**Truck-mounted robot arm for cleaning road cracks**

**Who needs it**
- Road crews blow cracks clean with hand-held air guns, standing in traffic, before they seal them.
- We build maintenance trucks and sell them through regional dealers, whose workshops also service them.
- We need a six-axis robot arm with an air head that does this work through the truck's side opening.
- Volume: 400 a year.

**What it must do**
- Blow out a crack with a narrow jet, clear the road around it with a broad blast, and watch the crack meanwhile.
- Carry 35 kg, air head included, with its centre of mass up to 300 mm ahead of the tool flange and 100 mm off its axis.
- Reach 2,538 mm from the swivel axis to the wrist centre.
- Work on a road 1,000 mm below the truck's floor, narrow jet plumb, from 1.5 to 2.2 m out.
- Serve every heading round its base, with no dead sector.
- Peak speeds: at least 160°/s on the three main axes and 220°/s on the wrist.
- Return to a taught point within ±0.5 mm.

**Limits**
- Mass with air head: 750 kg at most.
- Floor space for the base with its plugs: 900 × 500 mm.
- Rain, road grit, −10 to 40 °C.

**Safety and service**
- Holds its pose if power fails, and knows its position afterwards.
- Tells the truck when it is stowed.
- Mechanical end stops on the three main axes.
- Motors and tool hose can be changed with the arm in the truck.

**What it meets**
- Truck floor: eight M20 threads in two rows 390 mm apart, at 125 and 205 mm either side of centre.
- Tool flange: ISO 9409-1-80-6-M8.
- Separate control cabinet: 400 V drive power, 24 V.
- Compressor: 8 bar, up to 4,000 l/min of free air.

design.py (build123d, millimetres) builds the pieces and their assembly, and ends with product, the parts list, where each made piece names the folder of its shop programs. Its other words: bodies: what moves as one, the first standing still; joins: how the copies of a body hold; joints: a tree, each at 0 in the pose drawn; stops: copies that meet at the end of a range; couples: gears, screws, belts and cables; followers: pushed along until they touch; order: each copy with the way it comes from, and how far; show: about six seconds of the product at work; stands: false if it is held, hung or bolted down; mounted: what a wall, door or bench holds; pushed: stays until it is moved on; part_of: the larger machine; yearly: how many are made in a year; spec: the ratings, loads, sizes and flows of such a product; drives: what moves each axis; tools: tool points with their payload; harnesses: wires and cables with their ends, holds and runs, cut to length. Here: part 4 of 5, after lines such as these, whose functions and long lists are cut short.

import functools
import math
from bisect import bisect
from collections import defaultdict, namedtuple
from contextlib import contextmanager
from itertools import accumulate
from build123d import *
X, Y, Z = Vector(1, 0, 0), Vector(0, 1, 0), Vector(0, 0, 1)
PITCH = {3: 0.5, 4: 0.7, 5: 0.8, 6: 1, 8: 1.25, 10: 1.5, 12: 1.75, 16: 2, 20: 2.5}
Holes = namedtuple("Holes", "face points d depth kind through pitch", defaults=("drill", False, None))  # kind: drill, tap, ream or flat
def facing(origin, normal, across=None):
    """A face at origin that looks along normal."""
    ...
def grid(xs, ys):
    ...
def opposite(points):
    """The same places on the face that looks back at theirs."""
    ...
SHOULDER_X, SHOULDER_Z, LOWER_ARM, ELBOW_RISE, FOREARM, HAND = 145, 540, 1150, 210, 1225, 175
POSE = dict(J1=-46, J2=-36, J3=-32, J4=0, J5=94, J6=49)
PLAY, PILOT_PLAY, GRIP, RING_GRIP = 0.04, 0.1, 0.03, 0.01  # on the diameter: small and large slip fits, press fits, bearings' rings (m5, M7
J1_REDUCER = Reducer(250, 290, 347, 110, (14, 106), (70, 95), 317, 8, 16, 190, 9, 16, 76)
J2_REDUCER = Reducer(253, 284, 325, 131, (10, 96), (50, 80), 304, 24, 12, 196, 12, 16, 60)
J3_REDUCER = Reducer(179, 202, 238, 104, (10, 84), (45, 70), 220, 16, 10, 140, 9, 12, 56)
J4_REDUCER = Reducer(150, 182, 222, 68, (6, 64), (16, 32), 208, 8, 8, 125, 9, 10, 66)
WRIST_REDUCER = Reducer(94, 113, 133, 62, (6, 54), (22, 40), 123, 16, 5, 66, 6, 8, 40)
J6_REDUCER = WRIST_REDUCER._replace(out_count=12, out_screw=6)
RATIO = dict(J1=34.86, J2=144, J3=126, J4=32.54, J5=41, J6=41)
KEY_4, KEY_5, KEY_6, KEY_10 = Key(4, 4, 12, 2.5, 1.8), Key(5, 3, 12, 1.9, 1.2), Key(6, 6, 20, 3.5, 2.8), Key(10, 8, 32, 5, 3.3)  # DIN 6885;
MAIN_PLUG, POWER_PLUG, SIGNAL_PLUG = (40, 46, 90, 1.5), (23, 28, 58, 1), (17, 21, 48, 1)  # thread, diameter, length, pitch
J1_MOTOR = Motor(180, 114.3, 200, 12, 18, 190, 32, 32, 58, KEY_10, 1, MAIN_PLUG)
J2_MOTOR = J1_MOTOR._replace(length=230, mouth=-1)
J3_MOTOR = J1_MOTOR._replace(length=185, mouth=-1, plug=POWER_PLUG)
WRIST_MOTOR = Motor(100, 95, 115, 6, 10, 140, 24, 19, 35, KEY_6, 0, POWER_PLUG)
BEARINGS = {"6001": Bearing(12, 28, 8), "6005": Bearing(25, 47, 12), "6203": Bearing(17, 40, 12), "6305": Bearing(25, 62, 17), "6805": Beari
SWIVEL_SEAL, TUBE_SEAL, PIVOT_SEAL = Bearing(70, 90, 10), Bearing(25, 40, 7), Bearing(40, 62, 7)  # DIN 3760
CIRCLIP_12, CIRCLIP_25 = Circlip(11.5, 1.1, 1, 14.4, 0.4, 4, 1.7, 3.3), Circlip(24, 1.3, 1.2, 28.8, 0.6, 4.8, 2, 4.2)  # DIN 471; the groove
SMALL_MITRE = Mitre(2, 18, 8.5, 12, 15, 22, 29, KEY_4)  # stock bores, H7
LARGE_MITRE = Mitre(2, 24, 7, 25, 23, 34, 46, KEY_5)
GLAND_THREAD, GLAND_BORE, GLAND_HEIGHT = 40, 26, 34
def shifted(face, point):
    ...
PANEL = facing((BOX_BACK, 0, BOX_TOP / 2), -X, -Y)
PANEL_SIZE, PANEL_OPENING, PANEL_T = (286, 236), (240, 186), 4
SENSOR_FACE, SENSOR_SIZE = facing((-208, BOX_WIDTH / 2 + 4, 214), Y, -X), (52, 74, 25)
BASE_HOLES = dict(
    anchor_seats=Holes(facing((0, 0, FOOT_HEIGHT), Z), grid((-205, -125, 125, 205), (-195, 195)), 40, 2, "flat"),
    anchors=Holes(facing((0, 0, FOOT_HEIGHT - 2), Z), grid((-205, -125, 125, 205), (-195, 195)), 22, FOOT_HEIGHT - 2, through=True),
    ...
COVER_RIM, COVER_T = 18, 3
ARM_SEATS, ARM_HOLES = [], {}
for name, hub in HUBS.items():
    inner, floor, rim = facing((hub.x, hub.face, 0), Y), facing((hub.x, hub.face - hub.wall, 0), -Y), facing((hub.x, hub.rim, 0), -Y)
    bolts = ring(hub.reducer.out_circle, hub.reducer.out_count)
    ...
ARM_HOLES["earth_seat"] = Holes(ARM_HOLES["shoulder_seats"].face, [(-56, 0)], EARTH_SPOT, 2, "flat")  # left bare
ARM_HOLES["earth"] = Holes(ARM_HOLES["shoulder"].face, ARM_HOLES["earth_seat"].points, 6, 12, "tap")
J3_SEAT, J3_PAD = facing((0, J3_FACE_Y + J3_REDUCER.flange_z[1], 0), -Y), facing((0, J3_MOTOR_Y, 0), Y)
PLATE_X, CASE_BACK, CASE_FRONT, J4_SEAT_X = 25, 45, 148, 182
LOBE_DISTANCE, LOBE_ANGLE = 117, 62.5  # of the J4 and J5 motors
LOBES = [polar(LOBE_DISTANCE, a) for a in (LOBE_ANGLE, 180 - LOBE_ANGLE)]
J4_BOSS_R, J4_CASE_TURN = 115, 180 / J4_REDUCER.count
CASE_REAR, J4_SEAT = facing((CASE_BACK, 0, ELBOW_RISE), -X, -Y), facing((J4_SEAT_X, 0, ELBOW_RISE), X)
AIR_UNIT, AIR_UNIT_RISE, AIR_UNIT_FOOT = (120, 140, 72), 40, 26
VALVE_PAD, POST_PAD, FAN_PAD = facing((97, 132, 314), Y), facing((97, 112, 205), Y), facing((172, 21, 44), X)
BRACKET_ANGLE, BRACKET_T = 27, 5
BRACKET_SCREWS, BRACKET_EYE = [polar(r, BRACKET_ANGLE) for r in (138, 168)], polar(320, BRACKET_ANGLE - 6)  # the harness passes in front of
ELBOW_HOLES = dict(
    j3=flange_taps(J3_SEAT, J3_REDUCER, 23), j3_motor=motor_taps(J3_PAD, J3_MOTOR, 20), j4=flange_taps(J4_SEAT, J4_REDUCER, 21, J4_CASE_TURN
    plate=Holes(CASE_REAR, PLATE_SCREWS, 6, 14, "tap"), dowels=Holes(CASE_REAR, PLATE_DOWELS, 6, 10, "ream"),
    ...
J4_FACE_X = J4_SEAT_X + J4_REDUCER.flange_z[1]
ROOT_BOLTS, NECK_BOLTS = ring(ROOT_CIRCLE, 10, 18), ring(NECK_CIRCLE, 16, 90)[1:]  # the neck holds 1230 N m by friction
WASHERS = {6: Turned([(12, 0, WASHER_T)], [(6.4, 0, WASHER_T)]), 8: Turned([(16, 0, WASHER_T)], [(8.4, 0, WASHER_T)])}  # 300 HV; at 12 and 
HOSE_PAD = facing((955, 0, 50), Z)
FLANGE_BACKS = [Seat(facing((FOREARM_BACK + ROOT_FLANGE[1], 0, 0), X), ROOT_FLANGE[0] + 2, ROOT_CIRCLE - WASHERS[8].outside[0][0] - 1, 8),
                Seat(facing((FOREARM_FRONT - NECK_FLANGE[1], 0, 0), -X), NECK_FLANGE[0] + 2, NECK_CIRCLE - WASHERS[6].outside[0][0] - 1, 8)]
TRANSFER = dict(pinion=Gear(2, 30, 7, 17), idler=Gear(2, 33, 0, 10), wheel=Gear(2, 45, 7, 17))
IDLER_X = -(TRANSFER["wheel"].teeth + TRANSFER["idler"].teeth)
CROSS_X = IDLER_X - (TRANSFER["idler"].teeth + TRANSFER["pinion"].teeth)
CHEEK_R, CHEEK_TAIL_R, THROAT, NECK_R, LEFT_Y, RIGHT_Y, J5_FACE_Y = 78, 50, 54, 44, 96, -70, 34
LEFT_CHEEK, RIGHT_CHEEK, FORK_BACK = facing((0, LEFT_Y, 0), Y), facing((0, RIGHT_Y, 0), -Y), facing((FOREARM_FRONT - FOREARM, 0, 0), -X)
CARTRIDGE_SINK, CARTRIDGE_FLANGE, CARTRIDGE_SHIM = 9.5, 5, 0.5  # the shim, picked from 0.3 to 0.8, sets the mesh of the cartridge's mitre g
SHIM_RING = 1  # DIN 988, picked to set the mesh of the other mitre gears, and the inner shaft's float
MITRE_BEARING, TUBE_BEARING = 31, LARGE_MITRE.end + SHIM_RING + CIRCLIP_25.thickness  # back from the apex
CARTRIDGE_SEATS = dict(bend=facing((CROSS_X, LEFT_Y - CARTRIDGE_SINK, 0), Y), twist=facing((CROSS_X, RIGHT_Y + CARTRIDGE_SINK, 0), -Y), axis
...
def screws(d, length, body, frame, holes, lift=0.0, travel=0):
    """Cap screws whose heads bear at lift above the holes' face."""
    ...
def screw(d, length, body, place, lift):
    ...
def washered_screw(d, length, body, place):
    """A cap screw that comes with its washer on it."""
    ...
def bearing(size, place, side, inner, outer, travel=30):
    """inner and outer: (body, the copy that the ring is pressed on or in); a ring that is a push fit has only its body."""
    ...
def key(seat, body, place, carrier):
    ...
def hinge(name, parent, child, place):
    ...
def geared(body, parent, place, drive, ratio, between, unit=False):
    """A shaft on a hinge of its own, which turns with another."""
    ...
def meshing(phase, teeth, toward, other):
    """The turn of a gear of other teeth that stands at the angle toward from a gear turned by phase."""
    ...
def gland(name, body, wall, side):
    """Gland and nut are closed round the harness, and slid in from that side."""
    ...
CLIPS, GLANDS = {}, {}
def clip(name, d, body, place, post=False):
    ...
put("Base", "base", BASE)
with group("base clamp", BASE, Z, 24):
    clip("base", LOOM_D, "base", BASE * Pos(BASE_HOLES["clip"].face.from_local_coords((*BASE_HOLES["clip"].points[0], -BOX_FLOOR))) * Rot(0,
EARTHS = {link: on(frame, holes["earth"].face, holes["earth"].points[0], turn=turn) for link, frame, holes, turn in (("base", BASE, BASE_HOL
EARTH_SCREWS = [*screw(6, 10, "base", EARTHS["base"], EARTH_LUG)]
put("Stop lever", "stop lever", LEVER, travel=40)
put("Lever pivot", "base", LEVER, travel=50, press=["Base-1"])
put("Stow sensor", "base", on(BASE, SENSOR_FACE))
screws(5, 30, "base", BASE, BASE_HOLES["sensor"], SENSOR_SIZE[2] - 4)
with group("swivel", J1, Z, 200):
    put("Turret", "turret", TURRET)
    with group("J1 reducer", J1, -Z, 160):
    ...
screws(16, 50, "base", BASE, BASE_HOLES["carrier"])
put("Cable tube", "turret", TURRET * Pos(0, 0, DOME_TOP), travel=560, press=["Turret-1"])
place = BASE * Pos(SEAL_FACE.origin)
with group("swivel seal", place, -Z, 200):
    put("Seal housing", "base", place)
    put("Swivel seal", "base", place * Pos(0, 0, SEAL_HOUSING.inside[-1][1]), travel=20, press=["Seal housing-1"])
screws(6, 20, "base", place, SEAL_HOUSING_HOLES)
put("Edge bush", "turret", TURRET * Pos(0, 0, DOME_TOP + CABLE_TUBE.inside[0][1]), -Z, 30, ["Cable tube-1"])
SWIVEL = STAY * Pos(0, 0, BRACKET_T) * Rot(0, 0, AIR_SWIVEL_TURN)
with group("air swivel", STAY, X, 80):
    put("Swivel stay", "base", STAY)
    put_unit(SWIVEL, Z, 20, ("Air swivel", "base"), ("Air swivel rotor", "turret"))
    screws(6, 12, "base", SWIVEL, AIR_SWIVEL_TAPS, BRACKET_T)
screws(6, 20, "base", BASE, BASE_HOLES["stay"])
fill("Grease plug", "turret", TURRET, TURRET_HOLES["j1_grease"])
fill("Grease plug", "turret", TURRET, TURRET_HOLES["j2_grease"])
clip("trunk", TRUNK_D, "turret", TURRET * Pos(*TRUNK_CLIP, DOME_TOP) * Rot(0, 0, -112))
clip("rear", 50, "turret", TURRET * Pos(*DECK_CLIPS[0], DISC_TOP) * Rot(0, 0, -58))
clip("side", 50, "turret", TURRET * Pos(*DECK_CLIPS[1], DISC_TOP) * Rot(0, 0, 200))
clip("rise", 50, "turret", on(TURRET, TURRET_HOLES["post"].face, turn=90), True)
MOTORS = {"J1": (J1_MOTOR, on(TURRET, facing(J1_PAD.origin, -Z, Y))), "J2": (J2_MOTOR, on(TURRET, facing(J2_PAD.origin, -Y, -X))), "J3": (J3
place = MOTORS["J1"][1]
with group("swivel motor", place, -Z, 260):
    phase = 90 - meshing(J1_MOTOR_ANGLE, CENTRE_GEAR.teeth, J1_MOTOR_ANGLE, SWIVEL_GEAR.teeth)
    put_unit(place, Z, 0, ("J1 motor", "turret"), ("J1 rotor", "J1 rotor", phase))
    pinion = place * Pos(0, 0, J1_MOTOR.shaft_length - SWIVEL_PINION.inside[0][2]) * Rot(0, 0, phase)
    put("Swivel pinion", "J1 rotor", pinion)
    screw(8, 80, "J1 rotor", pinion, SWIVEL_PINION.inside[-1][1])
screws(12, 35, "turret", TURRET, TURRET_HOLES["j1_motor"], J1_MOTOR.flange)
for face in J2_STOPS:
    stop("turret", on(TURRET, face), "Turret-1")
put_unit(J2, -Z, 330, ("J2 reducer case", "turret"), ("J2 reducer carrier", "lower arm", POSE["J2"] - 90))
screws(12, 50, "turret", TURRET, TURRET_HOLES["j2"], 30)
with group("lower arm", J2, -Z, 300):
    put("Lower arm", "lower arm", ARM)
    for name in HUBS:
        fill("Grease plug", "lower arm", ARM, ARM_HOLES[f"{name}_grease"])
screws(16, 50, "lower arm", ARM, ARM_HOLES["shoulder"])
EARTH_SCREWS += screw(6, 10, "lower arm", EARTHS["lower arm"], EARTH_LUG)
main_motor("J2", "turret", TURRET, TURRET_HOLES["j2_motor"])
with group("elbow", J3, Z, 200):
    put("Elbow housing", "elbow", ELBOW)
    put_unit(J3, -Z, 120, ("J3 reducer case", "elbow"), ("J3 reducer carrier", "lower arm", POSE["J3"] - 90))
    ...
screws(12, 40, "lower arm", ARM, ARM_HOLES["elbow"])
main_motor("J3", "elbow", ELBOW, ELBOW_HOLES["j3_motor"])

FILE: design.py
# J4 and the forearm
def along(frame, x, turn=0.0):
    return on(frame, facing((x, 0, 0), X), turn=turn)


J4_AXIS, TUBE_TURN, SHAFT_TURN = ELBOW * Pos(0, 0, ELBOW_RISE), 180 / LARGE_MITRE.teeth, 180 / SMALL_MITRE.teeth
J4, ROLL = along(J4_AXIS, J4_FACE_X), along(FORE, J4_FACE_X)
hinge("J4", "elbow", "forearm", J4)
with group("roll drive", J4, Z, 140):
    put_unit(flipped(J4), Z, 0, ("J4 reducer case", "elbow", J4_CASE_TURN), ("J4 reducer carrier", "forearm", -POSE["J4"]), ("J4 centre gear", "J4 input"))
    place = along(J4_AXIS, ROLL_WHEEL_X)
    put("Roll wheel", "J4 input", place, -Z, 30)
    screws(4, 20, "J4 input", place, ROLL_WHEEL_HOLES["bolts"])
    bearing("6805", place, -Z, ("J5 tube",), ("J4 input", "Roll wheel-1"))
screws(8, 35, "elbow", ELBOW, ELBOW_HOLES["j4"], 16)
with group("roll flange", ROLL, Z, 60):
    put("Roll flange", "forearm", ROLL)
    put("Shaft seal", "forearm", flipped(ROLL * Pos(0, 0, ROLL_FLANGE.inside[1][2])), press=["Roll flange-1"])
    bearing("6005", ROLL * Pos(0, 0, ROLL_FLANGE.inside[-1][1]), Z, ("J5 tube",), ("forearm", "Roll flange-1"))
    put("Bore circlip", "forearm", ROLL * Pos(0, 0, ROLL_FLANGE.grooves[0][1]), travel=10)
    JOINS.extend([pin, "Roll flange-1", "press"] for pin in fill("Dowel 6", "forearm", ROLL, ROLL_FLANGE_HOLES["dowel"], -9))
screws(10, 35, "forearm", ROLL, ROLL_FLANGE_HOLES["bolts"])
put("Forearm", "forearm", FORE, X, 60)
for at in ROOT_BOLTS:
    washered_screw(8, 35, "forearm", on(FORE, FLANGE_BACKS[0].floor, at))
geared("J4 input", "elbow", J4, "J4", RATIO["J4"], ["J4 centre gear-1", "J4 reducer carrier-1"], True)


# The wrist, built on the bench
def clamped_mitre(size, body, apex, carrier):
    """A mitre gear on its key, drawn against the shaft's shoulder."""
    gear, seat, screw_size = (LARGE_MITRE, BEVEL_KEYS[0], (8, 20)) if size == "Large" else (SMALL_MITRE, CROSS_KEYS[0], (5, 10))
    front = flipped(apex * Pos(0, 0, gear.front))
    key(seat, body, apex, carrier)
    put(f"{size} mitre gear", body, apex, -Z, 40, [carrier])
    put(f"{size} end washer", body, front, travel=12)
    screw(*screw_size, body, front, END_WASHERS[size].outside[0][2])


def cartridge(kind, body, large):
    """A cross shaft with its mitre gear, on two bearings in a flanged sleeve. Gives the shaft's name and place."""
    face = CARTRIDGE_SEATS[kind]
    seat, apex = on(WRIST, face, lift=CARTRIDGE_SHIM), on(WRIST, face, lift=-abs(face.origin.Y))
    size, shaft_piece, shape = ("Large", "Bevel shaft", LARGE_CARTRIDGE) if large else ("Small", "Cross shaft", SMALL_CARTRIDGE)
    name = f"{shaft_piece}-{len(PLACES[shaft_piece]) + 1}"
    put(f"{size} shim", "forearm", on(WRIST, face), travel=20)
    with group(f"{kind} cartridge", seat, Z, 100):
        sleeve = put(f"{size} cartridge", "forearm", seat)
        bearing("6001", seat * Pos(0, 0, shape.inside[0][1]), -Z, (body, name), ("forearm", sleeve))
        put(shaft_piece, body, apex, -Z, 100)  # a tube through the sleeve's open end backs the inner ring
        bearing("6001", seat * Pos(0, 0, shape.inside[-1][1]), Z, (body, name), ("forearm", sleeve))  # pressed on both rings at once
        clamped_mitre(size, body, apex, name)
    screws(4, 12, "forearm", WRIST, FORK_HOLES[kind], CARTRIDGE_SHIM + CARTRIDGE_FLANGE)
    return name, apex


def transfer_gear(piece, body, carrier, apex, z):
    key((KEY_4, 12, z + GEAR_KEY), body, apex, carrier)
    put(piece, body, apex * Pos(0, 0, z), travel=40, press=[carrier])
    put("Circlip", body, apex * Pos(0, 0, z + TRANSFER["wheel"].end), travel=10)


def idler(body, cheek):
    place = on(WRIST, cheek, (IDLER_X, 0))
    pin, gear = put("Idler pin", "forearm", place, travel=30, press=["Wrist fork-1"]), f"Idler-{len(PLACES['Idler']) + 1}"
    with group(body, place, Z, 40):
        put("Idler", body, place * Pos(0, 0, 3))
        bearing("6001", place * Pos(0, 0, 5), Z, ("forearm", pin), (body, gear))
    put("Circlip", "forearm", place * Pos(0, 0, 13), travel=10)
    return place


J5, J6 = on(WRIST, facing((0, J5_FACE_Y, 0), Y)), along(BEND, HAND - FLANGE_T)
APEX, INNER, TWIST = flipped(along(WRIST, CROSS_X, TUBE_TURN)), flipped(along(WRIST, CROSS_X, SHAFT_TURN)), along(BEND, 0, SHAFT_TURN - POSE["J5"])
hinge("J5", "forearm", "bend", J5)
hinge("J6", "bend", "tool", J6)
with group("wrist", WRIST, X, 1000):
    put("Wrist fork", "forearm", WRIST)
    JOINS.extend([pin, "Wrist fork-1", "press"] for pin in fill("Dowel 6", "forearm", WRIST, FORK_HOLES["dowel"], -9))
    with group("long shafts", APEX, Z, 100):
        put("Drive tube", "J5 tube", APEX)
        for piece, cup, face in NEEDLE_PLACES:
            put(piece, "J5 tube", on(APEX, face, lift=-cup.width - 1), Z, NEEDLE_DEPTH + 30, ["Drive tube-1"])
        put("Tube circlip", "J5 tube", APEX * Pos(0, 0, NECK_RING_Z), -Z, 50)
        bearing("6305", APEX * Pos(0, 0, TUBE_BEARING), -Z, ("J5 tube",), ("forearm",), 40)
        put("Tube circlip", "J5 tube", APEX * Pos(0, 0, TUBE_BEARING - CIRCLIP_25.thickness), -Z, 30)
        put("Shim ring 25", "J5 tube", APEX * Pos(0, 0, LARGE_MITRE.end), -Z, 30)
        key(TUBE_KEYS[0], "J5 tube", APEX, "Drive tube-1")
        put("Large mitre gear", "J5 tube", APEX, -Z, 40)
        put("Set screw", "J5 tube", on(APEX, TUBE_FLAT.floor, lift=8), travel=12)
        with group("inner shaft", INNER, -Z, 1020):
            put("Drive shaft", "J6 rotor", INNER)
            put("Thrust washer", "J6 rotor", INNER * Pos(0, 0, SMALL_MITRE.end + SHIM_RING), -Z, 30)
            put("Shim ring 12", "J6 rotor", INNER * Pos(0, 0, SMALL_MITRE.end), -Z, 30)
            key(SHAFT_KEYS[0], "J6 rotor", INNER, "Drive shaft-1")
            put("Small mitre gear", "J6 rotor", INNER, -Z, 40)
            put("Circlip", "J6 rotor", flipped(INNER * Pos(0, 0, SMALL_MITRE.front)), travel=12)
        put("Thrust washer", "J6 rotor", INNER * Pos(0, 0, TUBE_SPAN[1]), travel=40)
        put("Shim ring 12", "J6 rotor", INNER * Pos(0, 0, SHAFT_GROOVES[1] - SHIM_RING), travel=40)
        put("Circlip", "J6 rotor", INNER * Pos(0, 0, SHAFT_GROOVES[1]), travel=40)
    place = APEX * Pos(0, 0, NECK_RING_Z)
    with group("neck seal", place, Z, 970):
        put("Neck ring", "forearm", place, press=["Wrist fork-1"])
        put("Shaft seal", "forearm", flipped(place * Pos(0, 0, NECK_RING.inside[1][2])), travel=20, press=["Neck ring-1"])
    with group("hand", BEND, X, 200):
        put("Bend housing", "bend", BEND)
        JOINS.extend([pin, "Bend housing-1", "press"] for pin in fill("Dowel 6", "bend", BEND, BEND_HOLES["dowels"], -9))
        pivot = on(BEND, facing((0, BEND_RIGHT_Y, 0), Y))
        bearing("6908", pivot * Pos(0, 0, PIVOT_SEAL.width), -Z, ("forearm",), ("bend", "Bend housing-1"))
        put("Pivot seal", "bend", pivot, -Z, 20, ["Bend housing-1"])
        with group("twist drive", J6, Z, 140):
            put_unit(flipped(J6), Z, 0, ("J6 reducer case", "bend"), ("J6 reducer carrier", "tool", -POSE["J6"]), ("J6 input shaft", "J6 input", POSE["J5"] - SHAFT_TURN))
            bearing("6203", flipped(J6) * Pos(0, 0, J6_FRONT_BEARING), -Z, ("J6 input", "J6 input shaft-1"), ("tool", "J6 reducer carrier-1"))
            bearing("6203", TWIST * Pos(0, 0, MITRE_BEARING), -Z, ("J6 input", "J6 input shaft-1"), ("bend", "Bend housing-1"), 40)
            put("Shim ring 12", "J6 input", TWIST * Pos(0, 0, SMALL_MITRE.end), -Z, 30)
            clamped_mitre("Small", "J6 input", TWIST, "J6 input shaft-1")
        screws(5, 30, "bend", BEND, BEND_HOLES["j6"], 18)
        put("Tool flange", "tool", TOOL)
        screws(6, 16, "tool", TOOL, TOOL_FLANGE_HOLES["bolts"])
    with group("bend drive", J5, Z, 100):
        put_unit(J5, Z, 0, ("J5 reducer case", "forearm"), ("J5 reducer carrier", "bend", POSE["J5"]), ("J5 input shaft", "J5 input"))
        front = J5 * Pos(0, 0, J5_INPUT_SPAN[0] - BEARINGS["6001"].width)
        for place, side in ((front, -Z), (J5 * Pos(0, 0, J5_INPUT_SPAN[1]), Z)):
            bearing("6001", place, side, ("J5 input", "J5 input shaft-1"), ("bend", "J5 reducer carrier-1"))
        put("Circlip", "J5 input", flipped(front), travel=20)
    screws(5, 30, "forearm", WRIST, FORK_HOLES["j5"], 18)
    screws(8, 65, "bend", BEND, BEND_HOLES["j5"], WRIST_REDUCER.length - 9)
    SHAFTS = {"bend": cartridge("bend", "J5 cross shaft", True), "twist": cartridge("twist", "J6 cross shaft", False), "axis": cartridge("axis", "J6 axis shaft", False)}
    transfer_gear("Transfer pinion", "J5 cross shaft", *SHAFTS["bend"], BEVEL_GEAR_Z)
    transfer_gear("Transfer wheel", "J5 input", "J5 input shaft-1", J5 * Pos(0, 0, -J5_FACE_Y), BEVEL_GEAR_Z)
    transfer_gear("Transfer pinion", "J6 cross shaft", *SHAFTS["twist"], CROSS_GEAR_Z)
    transfer_gear("Transfer wheel", "J6 axis shaft", *SHAFTS["axis"], CROSS_GEAR_Z)
    IDLERS = idler("J5 idler", LEFT_CHEEK), idler("J6 idler", RIGHT_CHEEK)
    for cheek in (LEFT_CHEEK, RIGHT_CHEEK):
        put("Wrist cover", "forearm", on(WRIST, cheek), travel=40)
        screws(4, 20, "forearm", on(WRIST, cheek), WRIST_COVER_HOLES["screws"])
        fill("Grease plug", "forearm", on(WRIST, cheek), WRIST_COVER_HOLES["grease"])
    for link, frame, ports in (("forearm", WRIST, FORK_PORTS), ("bend", BEND, BEND_PORTS)):
        for port in ports:
            fill("Grease plug", link, frame, port)
for at in opposite(NECK_BOLTS):
    washered_screw(6, 30, "forearm", on(FORE, FLANGE_BACKS[1].floor, at))
    round_the_corner(on(WRIST, FORK_BACK), Vector(*at).normalized(), 100)
TO_IDLER, TO_PINION = -TRANSFER["wheel"].teeth / TRANSFER["idler"].teeth, -TRANSFER["idler"].teeth / TRANSFER["pinion"].teeth
geared("J5 input", "forearm", J5, "J5", RATIO["J5"], ["J5 input shaft-1", "J5 reducer carrier-1"], True)
geared("J5 idler", "forearm", IDLERS[0], "J5 input", TO_IDLER, ["Idler-1", "Transfer wheel-1"])
geared("J5 cross shaft", "forearm", SHAFTS["bend"][1], "J5 idler", TO_PINION, ["Transfer pinion-1", "Idler-1"])
geared("J5 tube", "forearm", along(FORE, BEND_WHEEL_X), "J5 cross shaft", 1, ["Large mitre gear-1", "Large mitre gear-2"])
geared("J6 input", "bend", J6, "J6", RATIO["J6"], ["J6 input shaft-1", "J6 reducer carrier-1"], True)
geared("J6 axis shaft", "forearm", SHAFTS["axis"][1], "J6 input", -1, ["Small mitre gear-4", "Small mitre gear-2"])
geared("J6 idler", "forearm", IDLERS[1], "J6 axis shaft", TO_IDLER, ["Idler-2", "Transfer wheel-2"])
geared("J6 cross shaft", "forearm", SHAFTS["twist"][1], "J6 idler", TO_PINION, ["Transfer pinion-2", "Idler-2"])
geared("J6 rotor", "forearm", APEX, "J6 cross shaft", -1, ["Small mitre gear-1", "Small mitre gear-3"])

# The three wrist motors
put("Bend wheel", "J5 tube", along(FORE, BEND_WHEEL_X), -Z, 24)
round_the_corner(FORE, Z, 18)  # over the case's lip
round_the_corner(FORE, -X, 80)
put("Clamp bush", "J5 tube", along(FORE, BEND_WHEEL_X), -Z, 100)
JOINS.extend(["Clamp bush-1", other, "clamp"] for other in ("Drive tube-1", "Bend wheel-1"))
JOINS.extend([pin, "Elbow housing-1", "press"] for pin in fill("Dowel 6", "elbow", ELBOW, ELBOW_HOLES["dowels"], -9))
PLATE = on(ELBOW, CASE_REAR)
put("Motor plate", "elbow", PLATE, travel=210)
screws(6, 30, "elbow", PLATE, MOTOR_PLATE_HOLES["case"])
fill("Grease plug", "elbow", PLATE, MOTOR_PLATE_HOLES["level"])
for axis, lobe, sockets, piece, shape, gear in (("J4", LOBES[0], 0, "Roll pinion", ROLL_PINION, ROLL_GEAR), ("J5", LOBES[1], 90, "Bend pinion", BEND_PINION, BEND_GEAR)):
    place = along(J4_AXIS, PLATE_X) * Pos(*lobe)
    phase = meshing(0, LOBE_DISTANCE - gear.teeth, math.degrees(math.atan2(lobe[1], lobe[0])), gear.teeth)
    MOTORS[axis] = (WRIST_MOTOR, place * Rot(0, 0, sockets))
    with group(f"{axis} drive", place, -Z, 140):
        put_unit(place, Z, 0, ("Wrist motor", "elbow", sockets), ("Wrist rotor", f"{axis} rotor", phase))
        pinion = place * Pos(0, 0, WRIST_MOTOR.shaft_length - shape.inside[0][2]) * Rot(0, 0, phase)
        put(piece, f"{axis} rotor", pinion)
        screw(6, 40, f"{axis} rotor", pinion, shape.inside[-1][1])
MOTORS["J6"] = (WRIST_MOTOR, along(J4_AXIS, PLATE_X))
place = along(FORE, PLATE_X, SHAFT_TURN)
with group("J6 drive", place, -Z, 80):
    put_unit(MOTORS["J6"][1], Z, 0, ("Wrist motor", "elbow"), ("Wrist rotor", "J6 rotor", SHAFT_TURN))
    put("Coupling", "J6 rotor", place, travel=40)
    fill("Set screw", "J6 rotor", place, COUPLING_GRUB, 1.5)
screws(6, 20, "elbow", PLATE, MOTOR_PLATE_HOLES["motors"], WRIST_MOTOR.flange)
geared("J4 rotor", "elbow", MOTORS["J4"][1], "J4 input", -ROLL_WHEEL_GEAR.teeth / ROLL_GEAR.teeth, ["Roll pinion-1", "Roll wheel-1"])
geared("J5 rotor", "elbow", MOTORS["J5"][1], "J5 tube", -BEND_WHEEL_GEAR.teeth / BEND_GEAR.teeth, ["Bend pinion-1", "Bend wheel-1"])
clip("elbow", LOOM_D, "elbow", on(ELBOW, POST_PAD, turn=180), True)
clip("elbow fan", LOOM_D, "elbow", on(ELBOW, FAN_PAD, turn=180), True)  # keeps the harness off the forearm
put("Loom bracket", "elbow", on(ELBOW, VALVE_PAD))
AIR = on(ELBOW, VALVE_PAD, lift=BRACKET_T)
put_unit(AIR, Z, 100, ("Air unit", "elbow"), ("Air knob", "elbow"))
screws(6, 40, "elbow", ELBOW, ELBOW_HOLES["valve"], BRACKET_T + AIR_UNIT_FOOT)
clip("unit", LOOM_D, "elbow", AIR * Pos(*LOOM_CLIP))
clip("neck", LOOM_D, "forearm", on(FORE, HOSE_PAD))
clip("hand", LOOM_D, "bend", on(BEND, LOOM_PAD, turn=48))

# The tool
UNION, HEAD, BAR = along(BEND, HAND), TOOL * Pos(0, 0, UNION_T), TOOL * Pos(0, 0, MANIFOLD_Z)
put("Dowel 8", "tool", TOOL * Pos(*TOOL_PIN[0], -12), press=["Tool flange-1"])

put_unit(UNION, Z, 60, ("Union stator", "bend"), ("Union rotor", "tool", POSE["J6"]))
put("Union stay", "bend", on(BEND, STAY_PAD), travel=30)
screws(5, 10, "bend", on(BEND, STAY_PAD), STAY_HOLES)
put("Head plate", "tool", HEAD)
screws(8, 65, "tool", HEAD, HEAD_PLATE_HOLES["flange"])
CAMERA = HEAD * Pos(0, 0, HEAD_PLATE[2])
put("Road camera", "tool", CAMERA)
for x in (-SIDE_X, SIDE_X):
    put("Side plate", "tool", CAMERA * Pos(x, 0, 0))
screws(6, 20, "tool", HEAD, HEAD_PLATE_HOLES["others"]._replace(face=facing((0, 0, 0), -Z, -X)))
with group("manifold", BAR, Z, 80):
    put("Manifold", "tool", BAR)
    for end in ("plug_a", "plug_b"):
        fill("Gallery plug", "tool", BAR, MANIFOLD_HOLES[end])
    fill("Hose fitting", "tool", BAR, MANIFOLD_HOLES["inlet"])
screws(6, 65, "tool", BAR, MANIFOLD_HOLES["sides"])
VALVES = [on(BAR, MANIFOLD_TOP, (x, 0)) for x in (-VALVE_X, VALVE_X)]
for place in VALVES:
    put("Jet valve", "tool", place, -Y, 100)
screws(6, 25, "tool", BAR, MANIFOLD_HOLES["valves"], 14)
fill("Jet", "tool", BAR, MANIFOLD_HOLES["jets"])
put("Wide nozzle", "tool", on(BAR, MANIFOLD_UNDER, MANIFOLD_HOLES["outlets"].points[0]))
WAND = on(BAR, MANIFOLD_UNDER, MANIFOLD_HOLES["outlets"].points[1], turn=180)
put("Lance holder", "tool", WAND)
put("Lance", "tool", WAND)
fill("Set screw", "tool", WAND, HOLDER_HOLES["grubs"], -1 - PILOT_PLAY / 2)
for z in CLAMP_Z:
    put("Lance clamp", "tool", WAND * Pos(0, 0, z), Z, LANCE_SPAN[1] - z + 20)
    fill("Set screw", "tool", WAND * Pos(0, 0, z), CLAMP_HOLES["grub"], 1 - PILOT_PLAY / 2)
fill("Hose tail", "tool", WAND * Pos(0, 0, CLAMP_Z[1]), CLAMP_HOLES["port"])
fill("Lance nozzle", "tool", WAND, LANCE_HOLES["tip"])
place = on(WAND, CLAMP_HOLES["shroud"].face)
with group("shroud", place, Z, 80):
    put("Shroud", "tool", place)
    KNIFE = WAND * Pos(0, 0, KNIFE_Z)
    put("Air knife", "tool", KNIFE, -Y, 30)
    screws(5, 10, "tool", KNIFE, KNIFE_TAPS, SHROUD[2])
    fill("Hose tail", "tool", KNIFE, KNIFE_PORT)
screws(5, 10, "tool", place, SHROUD_HOLES._replace(points=grid(SHROUD_SCREWS, CLAMP_Z)))

# Plugs, covers and the connector plate
PLUGS = {}
for axis, (motor, place) in MOTORS.items():
    for use, mouth in zip(("Power", "Encoder"), motor_sockets(motor)):
        piece = "Main power plug" if use == "Power" and motor.plug == MAIN_PLUG else f"{use} plug"
        PLUGS[axis, use] = put(piece, "turret" if axis in ("J1", "J2") else "elbow", on(place, mouth), travel=30), on(place, mouth)
put("Grommet", "turret", TURRET * Pos(0, 0, TUBE_MOUTH), travel=12, press=["Cable tube-1"])
round_the_corner(TURRET, Vector(-1, -1, 0).normalized(), 60, 50)
GLANDS["bracket"] = on(ELBOW, J3_SEAT, BRACKET_EYE, BRACKET_T, BRACKET_ANGLE)
gland("bracket", "elbow", BRACKET_T, X)
for name, piece in (("shoulder", "Shoulder cover"), ("elbow", "Elbow cover")):
    holes = ARM_HOLES[f"{name}_cover"]
    GLANDS[name] = on(ARM, holes.face, lift=COVER_T)
    put(piece, "lower arm", on(ARM, holes.face))
    screws(6, 12, "lower arm", ARM, holes._replace(points=holes.points[:3]), COVER_T)
    gland(name, "lower arm", COVER_T, -Y)
    round_the_corner(GLANDS[name], Z, 40)
    put(piece, "lower arm", on(ARM, holes.face, turn=180), Y, 30)
    round_the_corner(GLANDS[name], Z, 50)
    screws(6, 12, "lower arm", ARM, holes._replace(points=holes.points[3:]), COVER_T)
fill("Grease plug", "base", BASE, BASE_HOLES["grease"])
BACK = on(BASE, PANEL)
with group("connector plate", BACK, Z, 100):
    put("Connector plate", "base", BACK)
    for name, at in CONNECTORS.items():
        put_unit(on(BACK, PANEL_TOP, at), Z, 40, (f"{name} housing", "base"), (f"{name} hood", "base"))
    screws(4, 8, "base", BACK, PANEL_HOLES["housings"], 4)
    put("Earth bar", "base", flipped(BACK * Pos(*EARTH_BAR_AT)), travel=30)
    screws(4, 12, "base", BACK, PANEL_HOLES["earth"])
    for piece, at in (("User socket", USER_SOCKET), ("Air inlet", AIR_INLET)):
        put(piece, "base", on(BACK, PANEL_TOP, at))
        put("Panel nut", "base", flipped(BACK * Pos(*at)), travel=30)
screws(6, 12, "base", BASE, BASE_HOLES["panel"], PANEL_T)
place = on(BACK, PANEL_TOP, BOARD_AT)
with group("battery cover", place, Z, 60):
    put("Battery cover", "base", place)
    for at in BOARD_HOLES:
        put("Standoff", "base", flipped(place * Pos(*at)))
    screws(3, 8, "base", place, HATCH_HOLES["board"])
    BOARD = place * Pos(0, 0, -STANDOFF) * Rot(0, 180, 0)
    put("Battery board", "base", BOARD)
    screws(3, 8, "base", BOARD, Holes(Plane.XY, BOARD_HOLES, 3, 0), BOARD_T)
screws(4, 8, "base", place, HATCH_HOLES["plate"])
for at in BASE_HOLES["anchors"].points:
    for piece, lift in (("Anchor washer", 0), ("Anchor bolt", ANCHOR_WASHER.outside[0][2])):
        put(piece, "base", on(BASE, BASE_HOLES["anchors"].face, at, lift), travel=ANCHOR_LENGTH + 10)
        round_the_corner(BASE, Y * math.copysign(1, at[1]), 250)


# ---- The list of pieces
def made(name, material, finish, **more):
    return {name: {"folder": name.lower().replace(" ", "_"), "material": material, "finish": finish, **more}}


def bought(name, material, finish, grams, *threads, **more):
    return {"bought": name, "material": material, "finish": finish, "grams": grams, **({"threads": [t for some in threads for t in some]} if threads else {}), **more}


def taps(holes):
    return [thread(False, holes.d, holes.pitch or PITCH[holes.d], shifted(holes.face, p), 0, -holes.depth)[0] for p in holes.points]


def thread(male, d, pitch, face, start, end):
    return [{"male": male, "d": d, "pitch": pitch, "from": point(face.location, 0, 0, start), "to": point(face.location, 0, 0, end)}]


def servo(case, rotor, m, name, grams, hold=""):
    sockets = [thread(True, plug[0], plug[3], mouth, 0, -11) for mouth, plug in zip(motor_sockets(m), (m.plug, SIGNAL_PLUG))]
    name = f"AC servo motor 400 V {name}, 4500 rpm at most, with 24 V spring brake{hold}, absolute encoder and shaft seal"
    return {case: bought(name, "steel", "black paint", 0.75 * grams, *sockets), rotor: bought(name, "steel", "bright steel", 0.25 * grams, taps(shaft_tap(m)))}


BLUE, BLACK, TEAL, TEMPERED, ALUMINIUM = "#1450b4 paint", "black paint", "#2f9a9c paint", "alloy steel 42CrMo4", "aluminium 6061-T6"
CAST_TEMPER = "T6"  # the A356 links are solution treated, quenched and aged (ASTM B26), for their threads, screw seats and stop lug
UNITS = {axis: f"{unit}, built to the arm's interface drawing" for axis, unit in dict(
    J1="hollow cycloidal reducer, size 200, 34.86 to 1, 1960 N m, with main bearings, seals, and centre gear on its ball bearing",
    J2="cycloidal reducer, size 500, 144 to 1, 4900 N m, with main bearings, seals and input gear",
    J3="cycloidal reducer, size 160, 126 to 1, 1600 N m, with main bearings, seals and input gear",
    J4="hollow cycloidal reducer, size 50, 32.54 to 1, 490 N m, with main bearings for a moment of 1764 N m, seals, and centre gear on its ball bearing",
    J5="cycloidal reducer, size 25, bend type with through bolts and seats for two 6001, 41 to 1, 245 N m, with main bearings, seals and finished input shaft",
    J6="cycloidal reducer, size 25, twist type with a seat for a 6203, 41 to 1, 245 N m, with main bearings, seals and finished input shaft").items()}
AIR_SWIVEL_NAME = "ball-bearing air swivel, angled, bore 12, 10 bar, with screw fittings for hose 16 x 11"
HEAVY_DUTY = dict(Power="modular heavy-duty connector size 24 B, 4 poles of 70 A, 8 of 40 A, 20 of 16 A and leading earth, housing and latched hood", Encoder="heavy-duty connector size 24 B, 64 signal poles, housing and latched hood")
AIR_UNIT_NAME, UNION_NAME = "air service unit: 24 V main valve, regulator and signal terminals", "rotary union with slip ring, 1 air way of 12 mm, 8 circuits and a 100 Mbit Ethernet channel"
PIECES = {
    **made("Base", "cast iron", BLUE), **made("Turret", "ductile iron", BLUE), **made("Lower arm", "ductile iron", BLUE),
    **made("Elbow housing", "aluminium A356", BLACK), **made("Forearm", "aluminium A356", BLUE),
    **made("Wrist fork", "aluminium A356", BLUE), **made("Bend housing", "aluminium A356", BLUE),
    **made("Wrist cover", ALUMINIUM, BLUE), **made("Motor plate", ALUMINIUM, BLACK), **made("Roll flange", ALUMINIUM, BLACK), **made("Tool flange", "steel C45", "blackened steel"),
    **made("Swivel pinion", "case-hardening steel 16MnCr5", "bright steel"),
    **{k: v for name in ("Roll pinion", "Bend pinion", "Roll wheel", "Bend wheel", "Transfer pinion", "Idler", "Transfer wheel") for k, v in made(name, TEMPERED, "bright steel").items()},
    **{k: v for name in ("Cross shaft", "Bevel shaft", "Idler pin", "Coupling", "Stop pin", "Elbow stop pin") for k, v in made(name, TEMPERED, "bright steel").items()},
    **made("Drive tube", "hardened shaft steel", "bright steel"), **made("Drive shaft", "hardened shaft steel", "bright steel"),
    **made("Small cartridge", "steel C45", "bright steel"), **made("Large cartridge", "steel C45", "bright steel"),
    **made("Cable tube", "steel C45", "blackened steel"), **made("Stop lever", "wear steel 450 HB", BLUE), **made("Lever pivot", TEMPERED, "blackened steel"), **made("Clip post", ALUMINIUM, BLACK),
    **made("Shoulder cover", "mild steel S235", BLUE), **made("Elbow cover", "mild steel S235", BLUE), **made("Connector plate", "mild steel S235", BLUE),
    **made("Battery cover", "mild steel S235", BLUE), **made("Loom bracket", "mild steel S235", BLACK), **made("Swivel stay", "mild steel S235", BLACK),
    **made("Neck ring", ALUMINIUM, "aluminium"), **made("Seal housing", ALUMINIUM, "aluminium"),
    **made("Small shim", "stainless steel 304", "stainless steel"), **made("Large shim", "stainless steel 304", "stainless steel"),
    **made("Cable bracket", "mild steel S235", BLACK), **made("Union stay", "mild steel S235", BLACK), **made("Battery board", "FR4", "green"),
    **made("Head plate", ALUMINIUM, "aluminium"), **made("Side plate", ALUMINIUM, "aluminium"), **made("Lance clamp", ALUMINIUM, "aluminium"),
    **made("Manifold", ALUMINIUM, BLACK, threads=taps(MANIFOLD_HOLES["jets"]) + taps(MANIFOLD_HOLES["outlets"])),
    **made("Jet", ALUMINIUM, BLACK, threads=thread(True, 12, 1.5, Plane.XY, *JET.outside[0][1:])),
    **made("Wide nozzle", ALUMINIUM, TEAL, threads=thread(True, 20, 1.5, Plane.XY, *WIDE_NOZZLE.outside[0][1:])),
    **made("Lance holder", ALUMINIUM, "aluminium", threads=thread(True, 20, 1.5, Plane.XY, *LANCE_HOLDER.outside[0][1:])),
    **made("Lance", "stainless steel 304", "stainless steel"), **made("Shroud", "aluminium 5052-H32", "aluminium"),
    "J1 reducer case": bought(UNITS["J1"], "steel", "grey steel", 19000), "J1 reducer carrier": bought(UNITS["J1"], "steel", "bright steel", 34000, taps(carrier_taps(J1_REDUCER))),
    "J1 centre gear": bought(UNITS["J1"], "steel", "bright steel", 7000),
    "J2 reducer case": bought(UNITS["J2"], "steel", BLUE, 14000), "J2 reducer carrier": bought(UNITS["J2"], "steel", "grey steel", 42000, taps(carrier_taps(J2_REDUCER))),
    "J2 input gear": bought(UNITS["J2"], "steel", "bright steel", 900),
    "J3 reducer case": bought(UNITS["J3"], "steel", BLACK, 6500), "J3 reducer carrier": bought(UNITS["J3"], "steel", "blackened steel", 15500, taps(carrier_taps(J3_REDUCER))),
    "J3 input gear": bought(UNITS["J3"], "steel", "bright steel", 1700),
    "J4 reducer case": bought(UNITS["J4"], "steel", BLACK, 6000), "J4 reducer carrier": bought(UNITS["J4"], "steel", "bright steel", 8600, taps(carrier_taps(J4_REDUCER))),
    "J4 centre gear": bought(UNITS["J4"], "steel", "bright steel", 600, taps(J4_INPUT_TAPS)),
    "J5 reducer case": bought(UNITS["J5"], "steel", "grey steel", 1500), "J5 reducer carrier": bought(UNITS["J5"], "steel", "bright steel", 2200), "J5 input shaft": bought(UNITS["J5"], "steel", "bright steel", 110),
    "J6 reducer case": bought(UNITS["J6"], "steel", BLUE, 1500), "J6 reducer carrier": bought(UNITS["J6"], "steel", "bright steel", 2200, taps(carrier_taps(J6_REDUCER, 15))),
    "J6 input shaft": bought(UNITS["J6"], "steel", "bright steel", 500, taps(J6_INPUT_TAP)),
    **servo("J1 motor", "J1 rotor", J1_MOTOR, "4.4 kW, 28 N m, 19.3 A, M40 socket", 23000), **servo("J2 motor", "J2 rotor", J2_MOTOR, "5.5 kW, 35 N m, 24 A, M40 socket", 28000, " of 40 N m"),  # the level, loaded arm asks 24 of its brake
    **servo("J3 motor", "J3 rotor", J3_MOTOR, "2.9 kW, 18.6 N m, 12.8 A", 19500), **servo("Wrist motor", "Wrist rotor", WRIST_MOTOR, "1.5 kW, 4.9 N m", 6000),
    "Small mitre gear": bought("mitre bevel gear, module 2, 18 teeth, carburised and ground, bore 12 H7 with keyway", "steel", "bright steel", 60),
    "Large mitre gear": bought("mitre bevel gear, module 2, 24 teeth, hardened, bore 25 H7 with keyway and set screw hole", "steel", "bright steel", 110, taps(MITRE_GRUB)),
    "Clamp bush": bought("self-centring cone clamp bush 25 x 50 x 20, 100 N m, with its six screws", "steel", "bright steel", 220),
    **{f"Bearing 6805 {which}": {"bought": "BEARING 6805"} for which in ("inner", "outer")},
    **{f"Bearing {size} {which}": bought(article.format(size), "bearing steel", "bright steel", grams * share)
       for size, article, grams in (("6001", "ball bearing {} C3", 22), ("6203", "ball bearing {} C4", 65), ("6908", "sealed ball bearing {} C3", 110),  # both rings tight, or the outer one in aluminium
                                    ("6305", "sealed ball bearing {}", 230), ("6818", "sealed ball bearing {}", 280)) for which, share in (("inner", 0.3), ("outer", 0.7))},
    **{f"Bearing 6005 {which}": bought("sealed ball bearing 6005 2RS C3, greased for life", "bearing steel", "bright steel", grams) for which, grams in (("inner", 24), ("outer", 56))},  # on the dry side of its lip seal
    **{name: {"bought": name.replace("Screw", "ISO4762")} for name in PLACES if name.startswith("Screw")},
    "Set screw": {"bought": "ISO4026 M5x8"},
    "Dowel 6": {"bought": "ISO2338 6x16"}, "Dowel 8": {"bought": "ISO2338 8x20"},
    "Key 4": bought("parallel key DIN6885 A 4 x 4 x 12, steel C45", "steel C45", "bright steel", 1.4), "Key 5": bought("parallel key DIN6885-3 A 5 x 3 x 12, steel C45", "steel C45", "bright steel", 1.3),
    "Circlip": bought("shaft circlip DIN 471 12 x 1, groove 11.5 x 1.1", "spring steel", "blackened spring steel", 0.5, flexible=True),
    "Tube circlip": bought("shaft circlip DIN 471 25 x 1.2, groove 23.9 x 1.3", "spring steel", "blackened spring steel", 1.8, flexible=True),
    "Shim ring 12": bought("shim ring 12 x 18 x 1, steel, DIN 988", "steel", "bright steel", 1.1), "Shim ring 25": bought("shim ring 25 x 35 x 1, steel, DIN 988", "steel", "bright steel", 3.7),
    "Small end washer": bought("thick washer DIN 7349 5.3 x 15 x 2", "steel", "zinc steel", 2.4), "Large end washer": bought("extra large washer ISO 7094 9 x 28 x 3", "steel", "zinc steel", 13),
    **{f"Washer M{d}": {"bought": f"ISO7089 M{d}"} for d in WASHERS},
    "Bore circlip": bought("bore circlip DIN 472 47 x 1.75, groove 49.5 x 1.85", "spring steel", "blackened spring steel", 6.5, flexible=True),
    "Anchor bolt": {"bought": "ISO4017 M20x60", "hosted": True}, "Anchor washer": {"bought": "ISO7089 M20"},
    "Thrust washer": bought("thrust washer 12 x 24 x 1.5, bronze with PTFE", "phosphor bronze", "bronze", 4),
    "Shaft seal": bought("rotary shaft seal 25 x 40 x 7, type A, nbr", "rubber", "black rubber", 12), "Swivel seal": bought("rotary shaft seal 70 x 90 x 10, type A, nbr", "rubber", "black rubber", 55),
    "Needle bearing": bought("sealed drawn cup needle bearing HK1216 2RS, 12 x 18 x 16, greased for life", "bearing steel", "bright steel", 12),
    "Inner needle bearing": bought("drawn cup needle bearing HK1210, 12 x 16 x 10, greased", "bearing steel", "bright steel", 4.6),
    "Pivot seal": bought("rotary shaft seal 40 x 62 x 7, type AS, nbr", "rubber", "black rubber", 27),
    "Air swivel": bought(AIR_SWIVEL_NAME, "aluminium", "aluminium", 120, taps(AIR_SWIVEL_TAPS)), "Air swivel rotor": bought(AIR_SWIVEL_NAME, "steel", "nickel", 110),
    "Grease plug": bought("taper screw plug DIN906 M10x1, steel, hexagon socket 5", "mild steel S235", "zinc steel", 3.9, thread(True, 10, 1, Plane.XY, 0, -8)),
    "Gallery plug": bought("collar plug M22 x 1.5 with bonded seal, hexagon socket 10", "mild steel S235", "zinc steel", 50, thread(True, 22, 1.5, Plane.XY, 0, -12)),
    "Stop buffer": bought("buffer sleeve 44 x 32.2 x 32, urethane 95 Shore A", "polyurethane", "black rubber", 28),
    "Elbow buffer": bought("buffer sleeve 56 x 36.2 x 27, urethane 95 Shore A", "polyurethane", "black rubber", 46),
    "Edge bush": bought("snap-in edge bush for a bore of 62", "PA6", "black plastic", 19), "Grommet": bought("split membrane grommet for a bore of 62, cable 26 to 36 mm, nbr", "rubber", "black rubber", 20),
    "Earth bar": bought("earth bar with 9 screw terminals for 10 mm2", "brass", "brass", 90, taps(EARTH_BAR_TAPS)),
    "Standoff": bought("hexagon standoff M3 x 12, tapped through", "brass", "brass", 2, thread(False, 3, 0.5, Plane.XY, 0, STANDOFF)),
    "Power plug": bought("M23 power plug, 5 poles and leading earth, 28 A", "zinc", "black plastic", 110, thread(False, 23, 1, Plane.XY, -10, 0)),
    "Main power plug": bought("M40 power plug, 5 poles and leading earth, 70 A", "zinc", "black plastic", 380, thread(False, 40, 1.5, Plane.XY, -10, 0)),
    "Encoder plug": bought("M17 signal plug, 6 poles", "zinc", "nickel", 55, thread(False, 17, 1, Plane.XY, -10, 0)),
    "Cable gland": bought("split cable gland M40 x 1.5, cable 19 to 28 mm", "PA6", "black plastic", 60, thread(True, GLAND_THREAD, 1.5, Plane.XY, 0, -11)),
    "Gland nut": bought("split lock nut M40 x 1.5", "PA6", "black plastic", 8, thread(False, GLAND_THREAD, 1.5, Plane.XY, 0, 5)),
    **{f"Cable clip {d}": bought(f"cushioned loop clamp {d} mm, band 15 wide, for M6", "steel", "black rubber", d) for d in (LOOM_D, TRUNK_D, 50)},
    **{f"{name} {part}": bought(unit, "aluminium", "grey paint", grams) for name, unit in HEAVY_DUTY.items() for part, grams in (("housing", 320), ("hood", 380))},
    "User socket": bought("M23 hybrid panel socket, 4 poles and a screened Ethernet insert, M20 thread", "zinc", "nickel", 70, thread(True, 20, 1.5, Plane.XY, 0, -14)),
    "Air inlet": bought("bulkhead screw fitting for hose 16 x 11, M20 thread", "brass", "nickel", 80, thread(True, 20, 1.5, Plane.XY, 0, -14)),
    "Panel nut": bought("lock nut M20 x 1.5", "brass", "nickel", 8, thread(False, 20, 1.5, Plane.XY, 0, 5)),
    "Hose fitting": bought("screw fitting for hose 16 x 11, M20 x 1.5 with O-ring, straight", "brass", "nickel", 75, thread(True, 20, 1.5, Plane.XY, 0, -12)),
    "Hose tail": bought("crimped hose tail for bore 10, M12 x 1.5 with O-ring", "aluminium", TEAL, 22, thread(True, 12, 1.5, Plane.XY, 0, -9)),
    "Lance nozzle": bought("air nozzle M12 x 1.5, tube 8 x 90, bore 6", "stainless steel 304", "stainless steel", 30, thread(True, 12, 1.5, Plane.XY, 0, -12)),
    "Stow sensor": bought("RFID coded safety sensor 24 V, on within 12 mm and off beyond 18, two outputs, M8 socket", "PBT", "black plastic", 130),
    "Stow target": bought("coded RFID actuator 30 x 8, for mounting on metal", "PBT", "black plastic", 8),
    "Air unit": bought(AIR_UNIT_NAME, "aluminium", BLACK, 1700), "Air knob": bought(AIR_UNIT_NAME, "PA6", "#a8282c plastic", 40),
    "Union stator": bought(UNION_NAME, "aluminium", BLACK, 800, taps(UNION_TAPS)), "Union rotor": bought(UNION_NAME, "steel", "bright steel", 1900),
    "Jet valve": bought("motorised 2/2 air valve 24 V 12 W, bore 12, for a manifold, with port O-rings", "aluminium", TEAL, 1900),
    "Road camera": bought("stereo camera 24 V 6 W, IP67, Ethernet and supply on one Y-coded M12 socket", "aluminium", BLACK, 900, taps(CAMERA_TAPS)),
    "Air knife": bought("air knife 80 mm, slot 0.05, port M12 x 1.5", "aluminium", "aluminium", 150, taps(KNIFE_TAPS), taps(KNIFE_PORT)),
}

# ---- Wiring
# The cabinet, which is left out, holds each rail's fuse, the six servo amplifiers, the brake relays and the stop circuit: the stop button drops the
# amplifiers' contactor and the brakes' 24 V. Its rails come in at the connector plate:
#   400 V three-phase, power connector. The main motors give 1.45 N m an amp, which is 375 V of back EMF at J2's 4272 rpm. At the drives' rated and peak torque:
#     J2 24 and 60 A: 70 A poles, 10 mm2, M40 plug;  J1 13.2 and 33 A: 40 A poles, 4 mm2, M40 plug;  J3 11 and 27.4 A: 40 A poles, 2.5 mm2, M23 plug
#     J4 to J6 4.7 and 13 A each: poles of 16 A or more, 0.75 mm2, M23 plugs
#   24 V, power connector: the brakes, 1.1 A each on J1 to J3 and 0.5 A each on J4 to J6, through the same plugs
#   earth, the power connector's leading contact: to the earth bar on the plate, and from it to each motor's case, and so to turret and elbow, and to a screw on bare metal in base and lower arm
#   5 V, encoder connector: 0.2 A and a screened data pair to each encoder's M17 plug
#   3.6 V, battery board, fused at each cell: 50 uA to each encoder, through the same plugs
#   24 V, encoder connector: the stow sensor, 0.02 A
#   24 V 1.6 A, the two valves' signals and 100 Mbit Ethernet, user socket: the air unit, and from it through the rotary union both jet valves and the camera
#   air at 8 bar, air inlet: through the swivel under J1 the air unit, and from it through the rotary union the manifold, which keeps 6.5 bar while lance and knife blow 2500 l/min
# Only fine-stranded singles and thin screened pairs pass J1's bore: it twists them by 670 degrees a metre at most, and the stiffest bear 710. The hose turns with the turret, and isn't twisted
MOTOR_WIRES = dict(J1=(4, 13.2, 1.1), J2=(10, 24, 1.1), J3=(2.5, 11, 1.1), J4=(0.75, 4.7, 0.5), J5=(0.75, 4.7, 0.5), J6=(0.75, 4.7, 0.5))  # mm2, motor's and brake's amps
MOTOR_POLES = dict(J2=("power", 1), J1=("power", 4), J3=("power", 7), J4=("power", 10), J5=("light power", 13), J6=("light power", 16))  # the first of three; the brakes take light poles 1 to 12
ENCODER_CORES = [("5V", "red", 0.2), ("0V", "black", 0.2), ("DATA+", "blue", 0.02), ("DATA-", "white", 0.02), ("BAT", "orange", 0.001), ("GND", "grey", 0.001)]
SENSOR_CORES = [("SENSOR 24V", "brown"), ("STOWED B", "white"), ("SENSOR 0V", "blue"), ("STOWED A", "black")]
DATA_CORES = [("TX+", "white-orange 0.14 mm2"), ("TX-", "orange 0.14 mm2"), ("RX+", "white-green 0.14 mm2"), ("RX-", "green 0.14 mm2")]
TOOL_CORES = [*DATA_CORES, ("TOOL 0V", "blue"), ("LANCE", "white"), ("TOOL 24V", "brown"), ("JETS", "black")]  # M12, Y-coded


def end(copy, by, place, at, out, **more):
    row = Y if abs(out.X) > 0.9 else X
    return {"on": copy, "by": by, "at": point(place, *at), "out": way(place, out), "row": way(place, row), **more}


def led(place, *points):
    return [point(place, *p) for p in points]


def hose(start, finish, kind="black PU hose 16x11", d=16):
    return {"kind": kind, "d": d, "from": start, "to": finish}


def tool_cable(start, finish, amps, spare=()):
    return {"kind": "8x0.5 screened hybrid robot cable, two of its pairs Cat5e", "d": 7.6, "from": start, "to": finish,
            "cores": [[net, str(pin), str(pin), colour, amps if net.startswith("TOOL") else 0.02] for pin, (net, colour) in enumerate(TOOL_CORES, 1) if net not in spare]}


def pair(start, finish, cores):
    """cores: (net, pin, pin, colour)."""
    return {"kind": "2x0.14 screened twisted pair, 100 ohm, robot cable", "d": 2.8, "from": start, "to": finish, "cores": [[net, str(a), str(b), colour.split()[0], 0.02] for net, a, b, colour in cores]}


def valve_cable(net):
    return {"kind": "3x0.25 cable", "d": 4.3, "from": "union", "to": "valve", "cores": [["TOOL 24V", "1", "1", "brown", 0.5], ["TOOL 0V", "3", "3", "blue", 0.5], [net, "4", "4", "black", 0.02]]}


def sleeved(*via, cover="sleeve"):
    """Single wires have a closed, oil-proof sleeve over them wherever they leave the castings."""
    return {"via": list(via), "cover": cover}


ARM_PLUGS = {use: end(f"{name} hood-1", f"heavy-duty {poles}", BACK * Pos(0, along_it), (*CONNECTORS[name], PANEL_T - INSERT_DEPTH), -Z, drawn=f"{name} housing-1", amps=amps,
                      fitted_in_place=True)  # the crimp contacts click into their inserts once the harness is through J1
             for use, name, along_it, poles, amps in (("power", "Power", 14, 12, 40), ("light power", "Power", -34, 20, 16), ("encoder", "Encoder", 0, 64, 10))}

ARM_PLUGS |= {"user": end("User socket-1", "solder", BACK, (*USER_SOCKET, PANEL_T - 14), -Z, pitch=3), "air": end("Air swivel rotor-1", "fitting", SWIVEL, (0, 0, AIR_SWIVEL_ROTOR.outside[-1][2]), Z),
                "battery": {"board": "Battery board-1", "ref": "J1"}, "stow": end("Stow sensor-1", "M8 4", on(BASE, SENSOR_FACE), (*BASE_HOLES["sensor_lead"].points[0], 0), -Z),
                "unit air": end("Air unit-1", "fitting", AIR, (-AIR_UNIT[0] / 2, -10, 62), -X), "unit signal": end("Air unit-1", "spring", AIR, (-AIR_UNIT[0] / 2, -50, 62), -X, pitch=3.5)}
ARM_PLUGS |= {"earth bar": end("Earth bar-1", "ferrule", BACK, (*EARTH_BAR_AT, -EARTH_BAR[2]), -Z, pitch=8),
              "leading earth": end("Power housing-1", "ferrule", BACK, (CONNECTORS["Power"][0], CONNECTORS["Power"][1] + 48, PANEL_T - INSERT_DEPTH), -Z)}
POWER_WIRE = "mm2 PTFE flex 600 V"
EARTH_WIRE = f"4 {POWER_WIRE} green-yellow"
ARM_WIRES = [["PE", "leading earth.1", "earth bar.1", f"10 {POWER_WIRE} green-yellow", 0]]
ARM_WIRES += [[net, f"user.{pin}", f"unit signal.{pin}", f"0.5 mm2 flex {colour}", 1.6 if net.startswith("TOOL") else 0.02] for pin, (net, colour) in enumerate(TOOL_CORES[4:], 5)]
ARM_CABLES = [hose("air", "unit air"), *(pair("user", "unit signal", [(net, pin, pin, colour) for pin, (net, colour) in enumerate(DATA_CORES[k:k + 2], k + 1)]) for k in (0, 2)),
              {"kind": "4x0.25 cable", "d": 4.7, "from": "encoder", "to": "stow",
               "cores": [[net, str(36 + pin), str(pin), colour, 0.02] for pin, (net, colour) in enumerate(SENSOR_CORES, 1)]}]
for k, (axis, (mm2, amps, brake)) in enumerate(MOTOR_WIRES.items()):
    case = f"{axis} motor-1" if k < 3 else f"Wrist motor-{k - 2}"
    for use, size in (("Power", MOTORS[axis][0].plug), ("Encoder", SIGNAL_PLUG)):
        plug, place = PLUGS[axis, use]
        ARM_PLUGS[f"{axis} {use.lower()}"] = end(case, f"M{size[0]} 6", place, (0, 0, size[2] - 10), Z, drawn=plug, keyed=f"insert turned to key {k + 1}")
    insert, first = MOTOR_POLES[axis]
    ARM_WIRES += [[f"{axis} {phase}", f"{insert}.{pole}", f"{axis} power.{pin}", f"{mm2} {POWER_WIRE} {colour}", amps]
                  for pole, (phase, pin, colour) in enumerate((("U", 1, "brown"), ("V", 2, "black"), ("W", 6, "grey")), first)]  # pin 3 is the leading earth
    ARM_WIRES += [[f"{axis} BRAKE{sign}", f"light power.{pole}", f"{axis} power.{pin}", f"0.5 {POWER_WIRE} {colour}", brake] for pole, (sign, pin, colour) in enumerate((("+", 4, "red"), ("-", 5, "blue")), 2 * k + 1)]
    ARM_WIRES.append(["PE", f"earth bar.{k + 2}", f"{axis} power.3", f"{mm2} {POWER_WIRE} green-yellow", 0])
    cores = [[net if net == "GND" else f"{axis}_{net}", str(6 * k + pin), str(pin), colour, load] for pin, (net, colour, load) in enumerate(ENCODER_CORES, 1)]
    ARM_CABLES.append(pair("encoder", f"{axis} encoder", [core[:4] for core in cores[2:4]]))
    ARM_WIRES += [[net, f"encoder.{pole}", f"{axis} encoder.{pin}", f"AWG24 flex {colour}", load] for net, pole, pin, colour, load in cores[:2] + cores[4:]]
    ARM_WIRES += [[net, f"battery.{2 * k + n}", f"encoder.{pin}", f"AWG26 {colour}", load] for n, (net, pin, _, colour, load) in enumerate(cores[4:], 1)]
for pin, (link, place), stud in zip((8, 9), EARTHS.items(), EARTH_SCREWS):
    ARM_PLUGS[f"{link} earth"] = end(stud, "ring M6", place, (0, 0, 0), X) | {"row": way(place)}
    ARM_WIRES.append(["PE", f"earth bar.{pin}", f"{link} earth.1", EARTH_WIRE, 0])

LOOM_CLIPS = {name: CLIPS.pop(name) for name in ("unit", "neck", "hand")}
ARM_HARNESS = {
    "name": "Arm", "after": "Encoder plug-6", "ends": ARM_PLUGS, "wires": ARM_WIRES, "cables": ARM_CABLES,
    "holds": {**CLIPS,
              **{f"{name} gland": {"by": f"Cable gland-{k}", "at": point(place, 0, 0, 12), "along": way(place)} for k, (name, place) in enumerate(GLANDS.items(), 1)},
              "riser": {"at": point(TURRET, 5, 11, 330), "along": way(TURRET * Rot(8, -4, 0))}, "turret fan": {"at": point(TURRET, -11, 203, 585), "along": way(TURRET * Rot(0, -20, 0))}},
    "runs": [
        sleeved("power", 275, *led(BASE, (-290, 85, 140)), "base", cover="ties"), sleeved("light power", 270, *led(BASE, (-290, 95, 62)), "base", cover="ties"),
        sleeved("encoder", 262, *led(BASE, (-290, 20, 125)), "base", cover="ties"),  # slack to draw the plate off
        sleeved("user", 265, *led(BASE, (-290, -35, 100)), "base", cover="ties"),
        sleeved("battery", 300, *led(BASE, (-320, -62, 160), (-275, -45, 175), (-290, -15, 140)), "encoder", cover="tape"),  # the cover comes out with the cells plugged in
        sleeved("earth bar", 290, *led(BASE, (-310, 50, 190), (-265, 30, 140)), "base", cover="ties"), ["leading earth", 115, *led(BASE, (-345, 82, 172)), "earth bar"],
        ["base earth", 135, "base"], ["lower arm earth", 150, *led(ARM, (-14, -72, 8), (-12, -110, 10)), "shoulder gland"],
        ["stow", 315, *led(BASE, (-205, 110, 206), (-240, 50, 195), (-300, 20, 140)), "encoder"],
        sleeved("base", 530, *led(BASE, (-120, 40, 86), (-50, 76, 50), (14, 66, 44), (22, 32, 84), (12, 18, 130), (6, 12, 180), (6, 12, 280)), "riser", cover="braid"),  # greased, so that the wires slide as J1 twists them
        ["air", 251, *led(BASE, (-5, -9, 180), (-4, -7, 260)), "riser"],
        sleeved("riser", 200, *led(TURRET, (0, 0, TUBE_MOUTH), (-22, -48, 404), (-42, -95, 396)), "trunk", cover="braid"),
        sleeved("trunk", 280, *led(TURRET, (-92, -190, 382), (-150, -218, 378), (-205, -190, 374)), "rear"),
        sleeved("rear", 430, *led(TURRET, (-282, -40, 373), (-298, 70, 373), (-266, 168, 373)), "side", 268, *led(TURRET, (-110, 232, 382), (-30, 214, 428)), "rise", 98, "turret fan", cover="grey conduit 37"),
        sleeved("turret fan", 115, "J1 power"), sleeved("turret fan", 180, "J1 encoder"), sleeved("turret fan", 145, "J2 power"), sleeved("turret fan", 240, "J2 encoder"),
        sleeved("trunk", 600, *led(TURRET, (-75, -215, 385), (-20, -300, 392), (70, -340, 440), (135, -310, 515), (145, -240, 540)), "shoulder gland"),
        sleeved("shoulder gland", 1345, *led(ARM, (20, -108, -8), (100, -100, -42), (195, -96, -62), (340, -99, -45), (520, -132, -36), (710, -180, -31), (850, -208, -45), (995, -222, -62), (1070, -224, -38), (1130, -236, -10)), "elbow gland"),
        sleeved("elbow gland", 770, *led(ELBOW, (35, -445, 15), (148, -500, 57), (268, -425, 103), (299, -280, 115)), "bracket gland"),
        sleeved("bracket gland", 163, "elbow fan", 310, *led(ELBOW, (228, 140, 110), (165, 185, 170)), "elbow"),
        sleeved("elbow fan", 325, *led(ELBOW, (205, 135, 90), (100, 157, 109)), "J3 power"), sleeved("elbow fan", 380, *led(ELBOW, (212, 170, 85), (100, 209, 109)), "J3 encoder"),
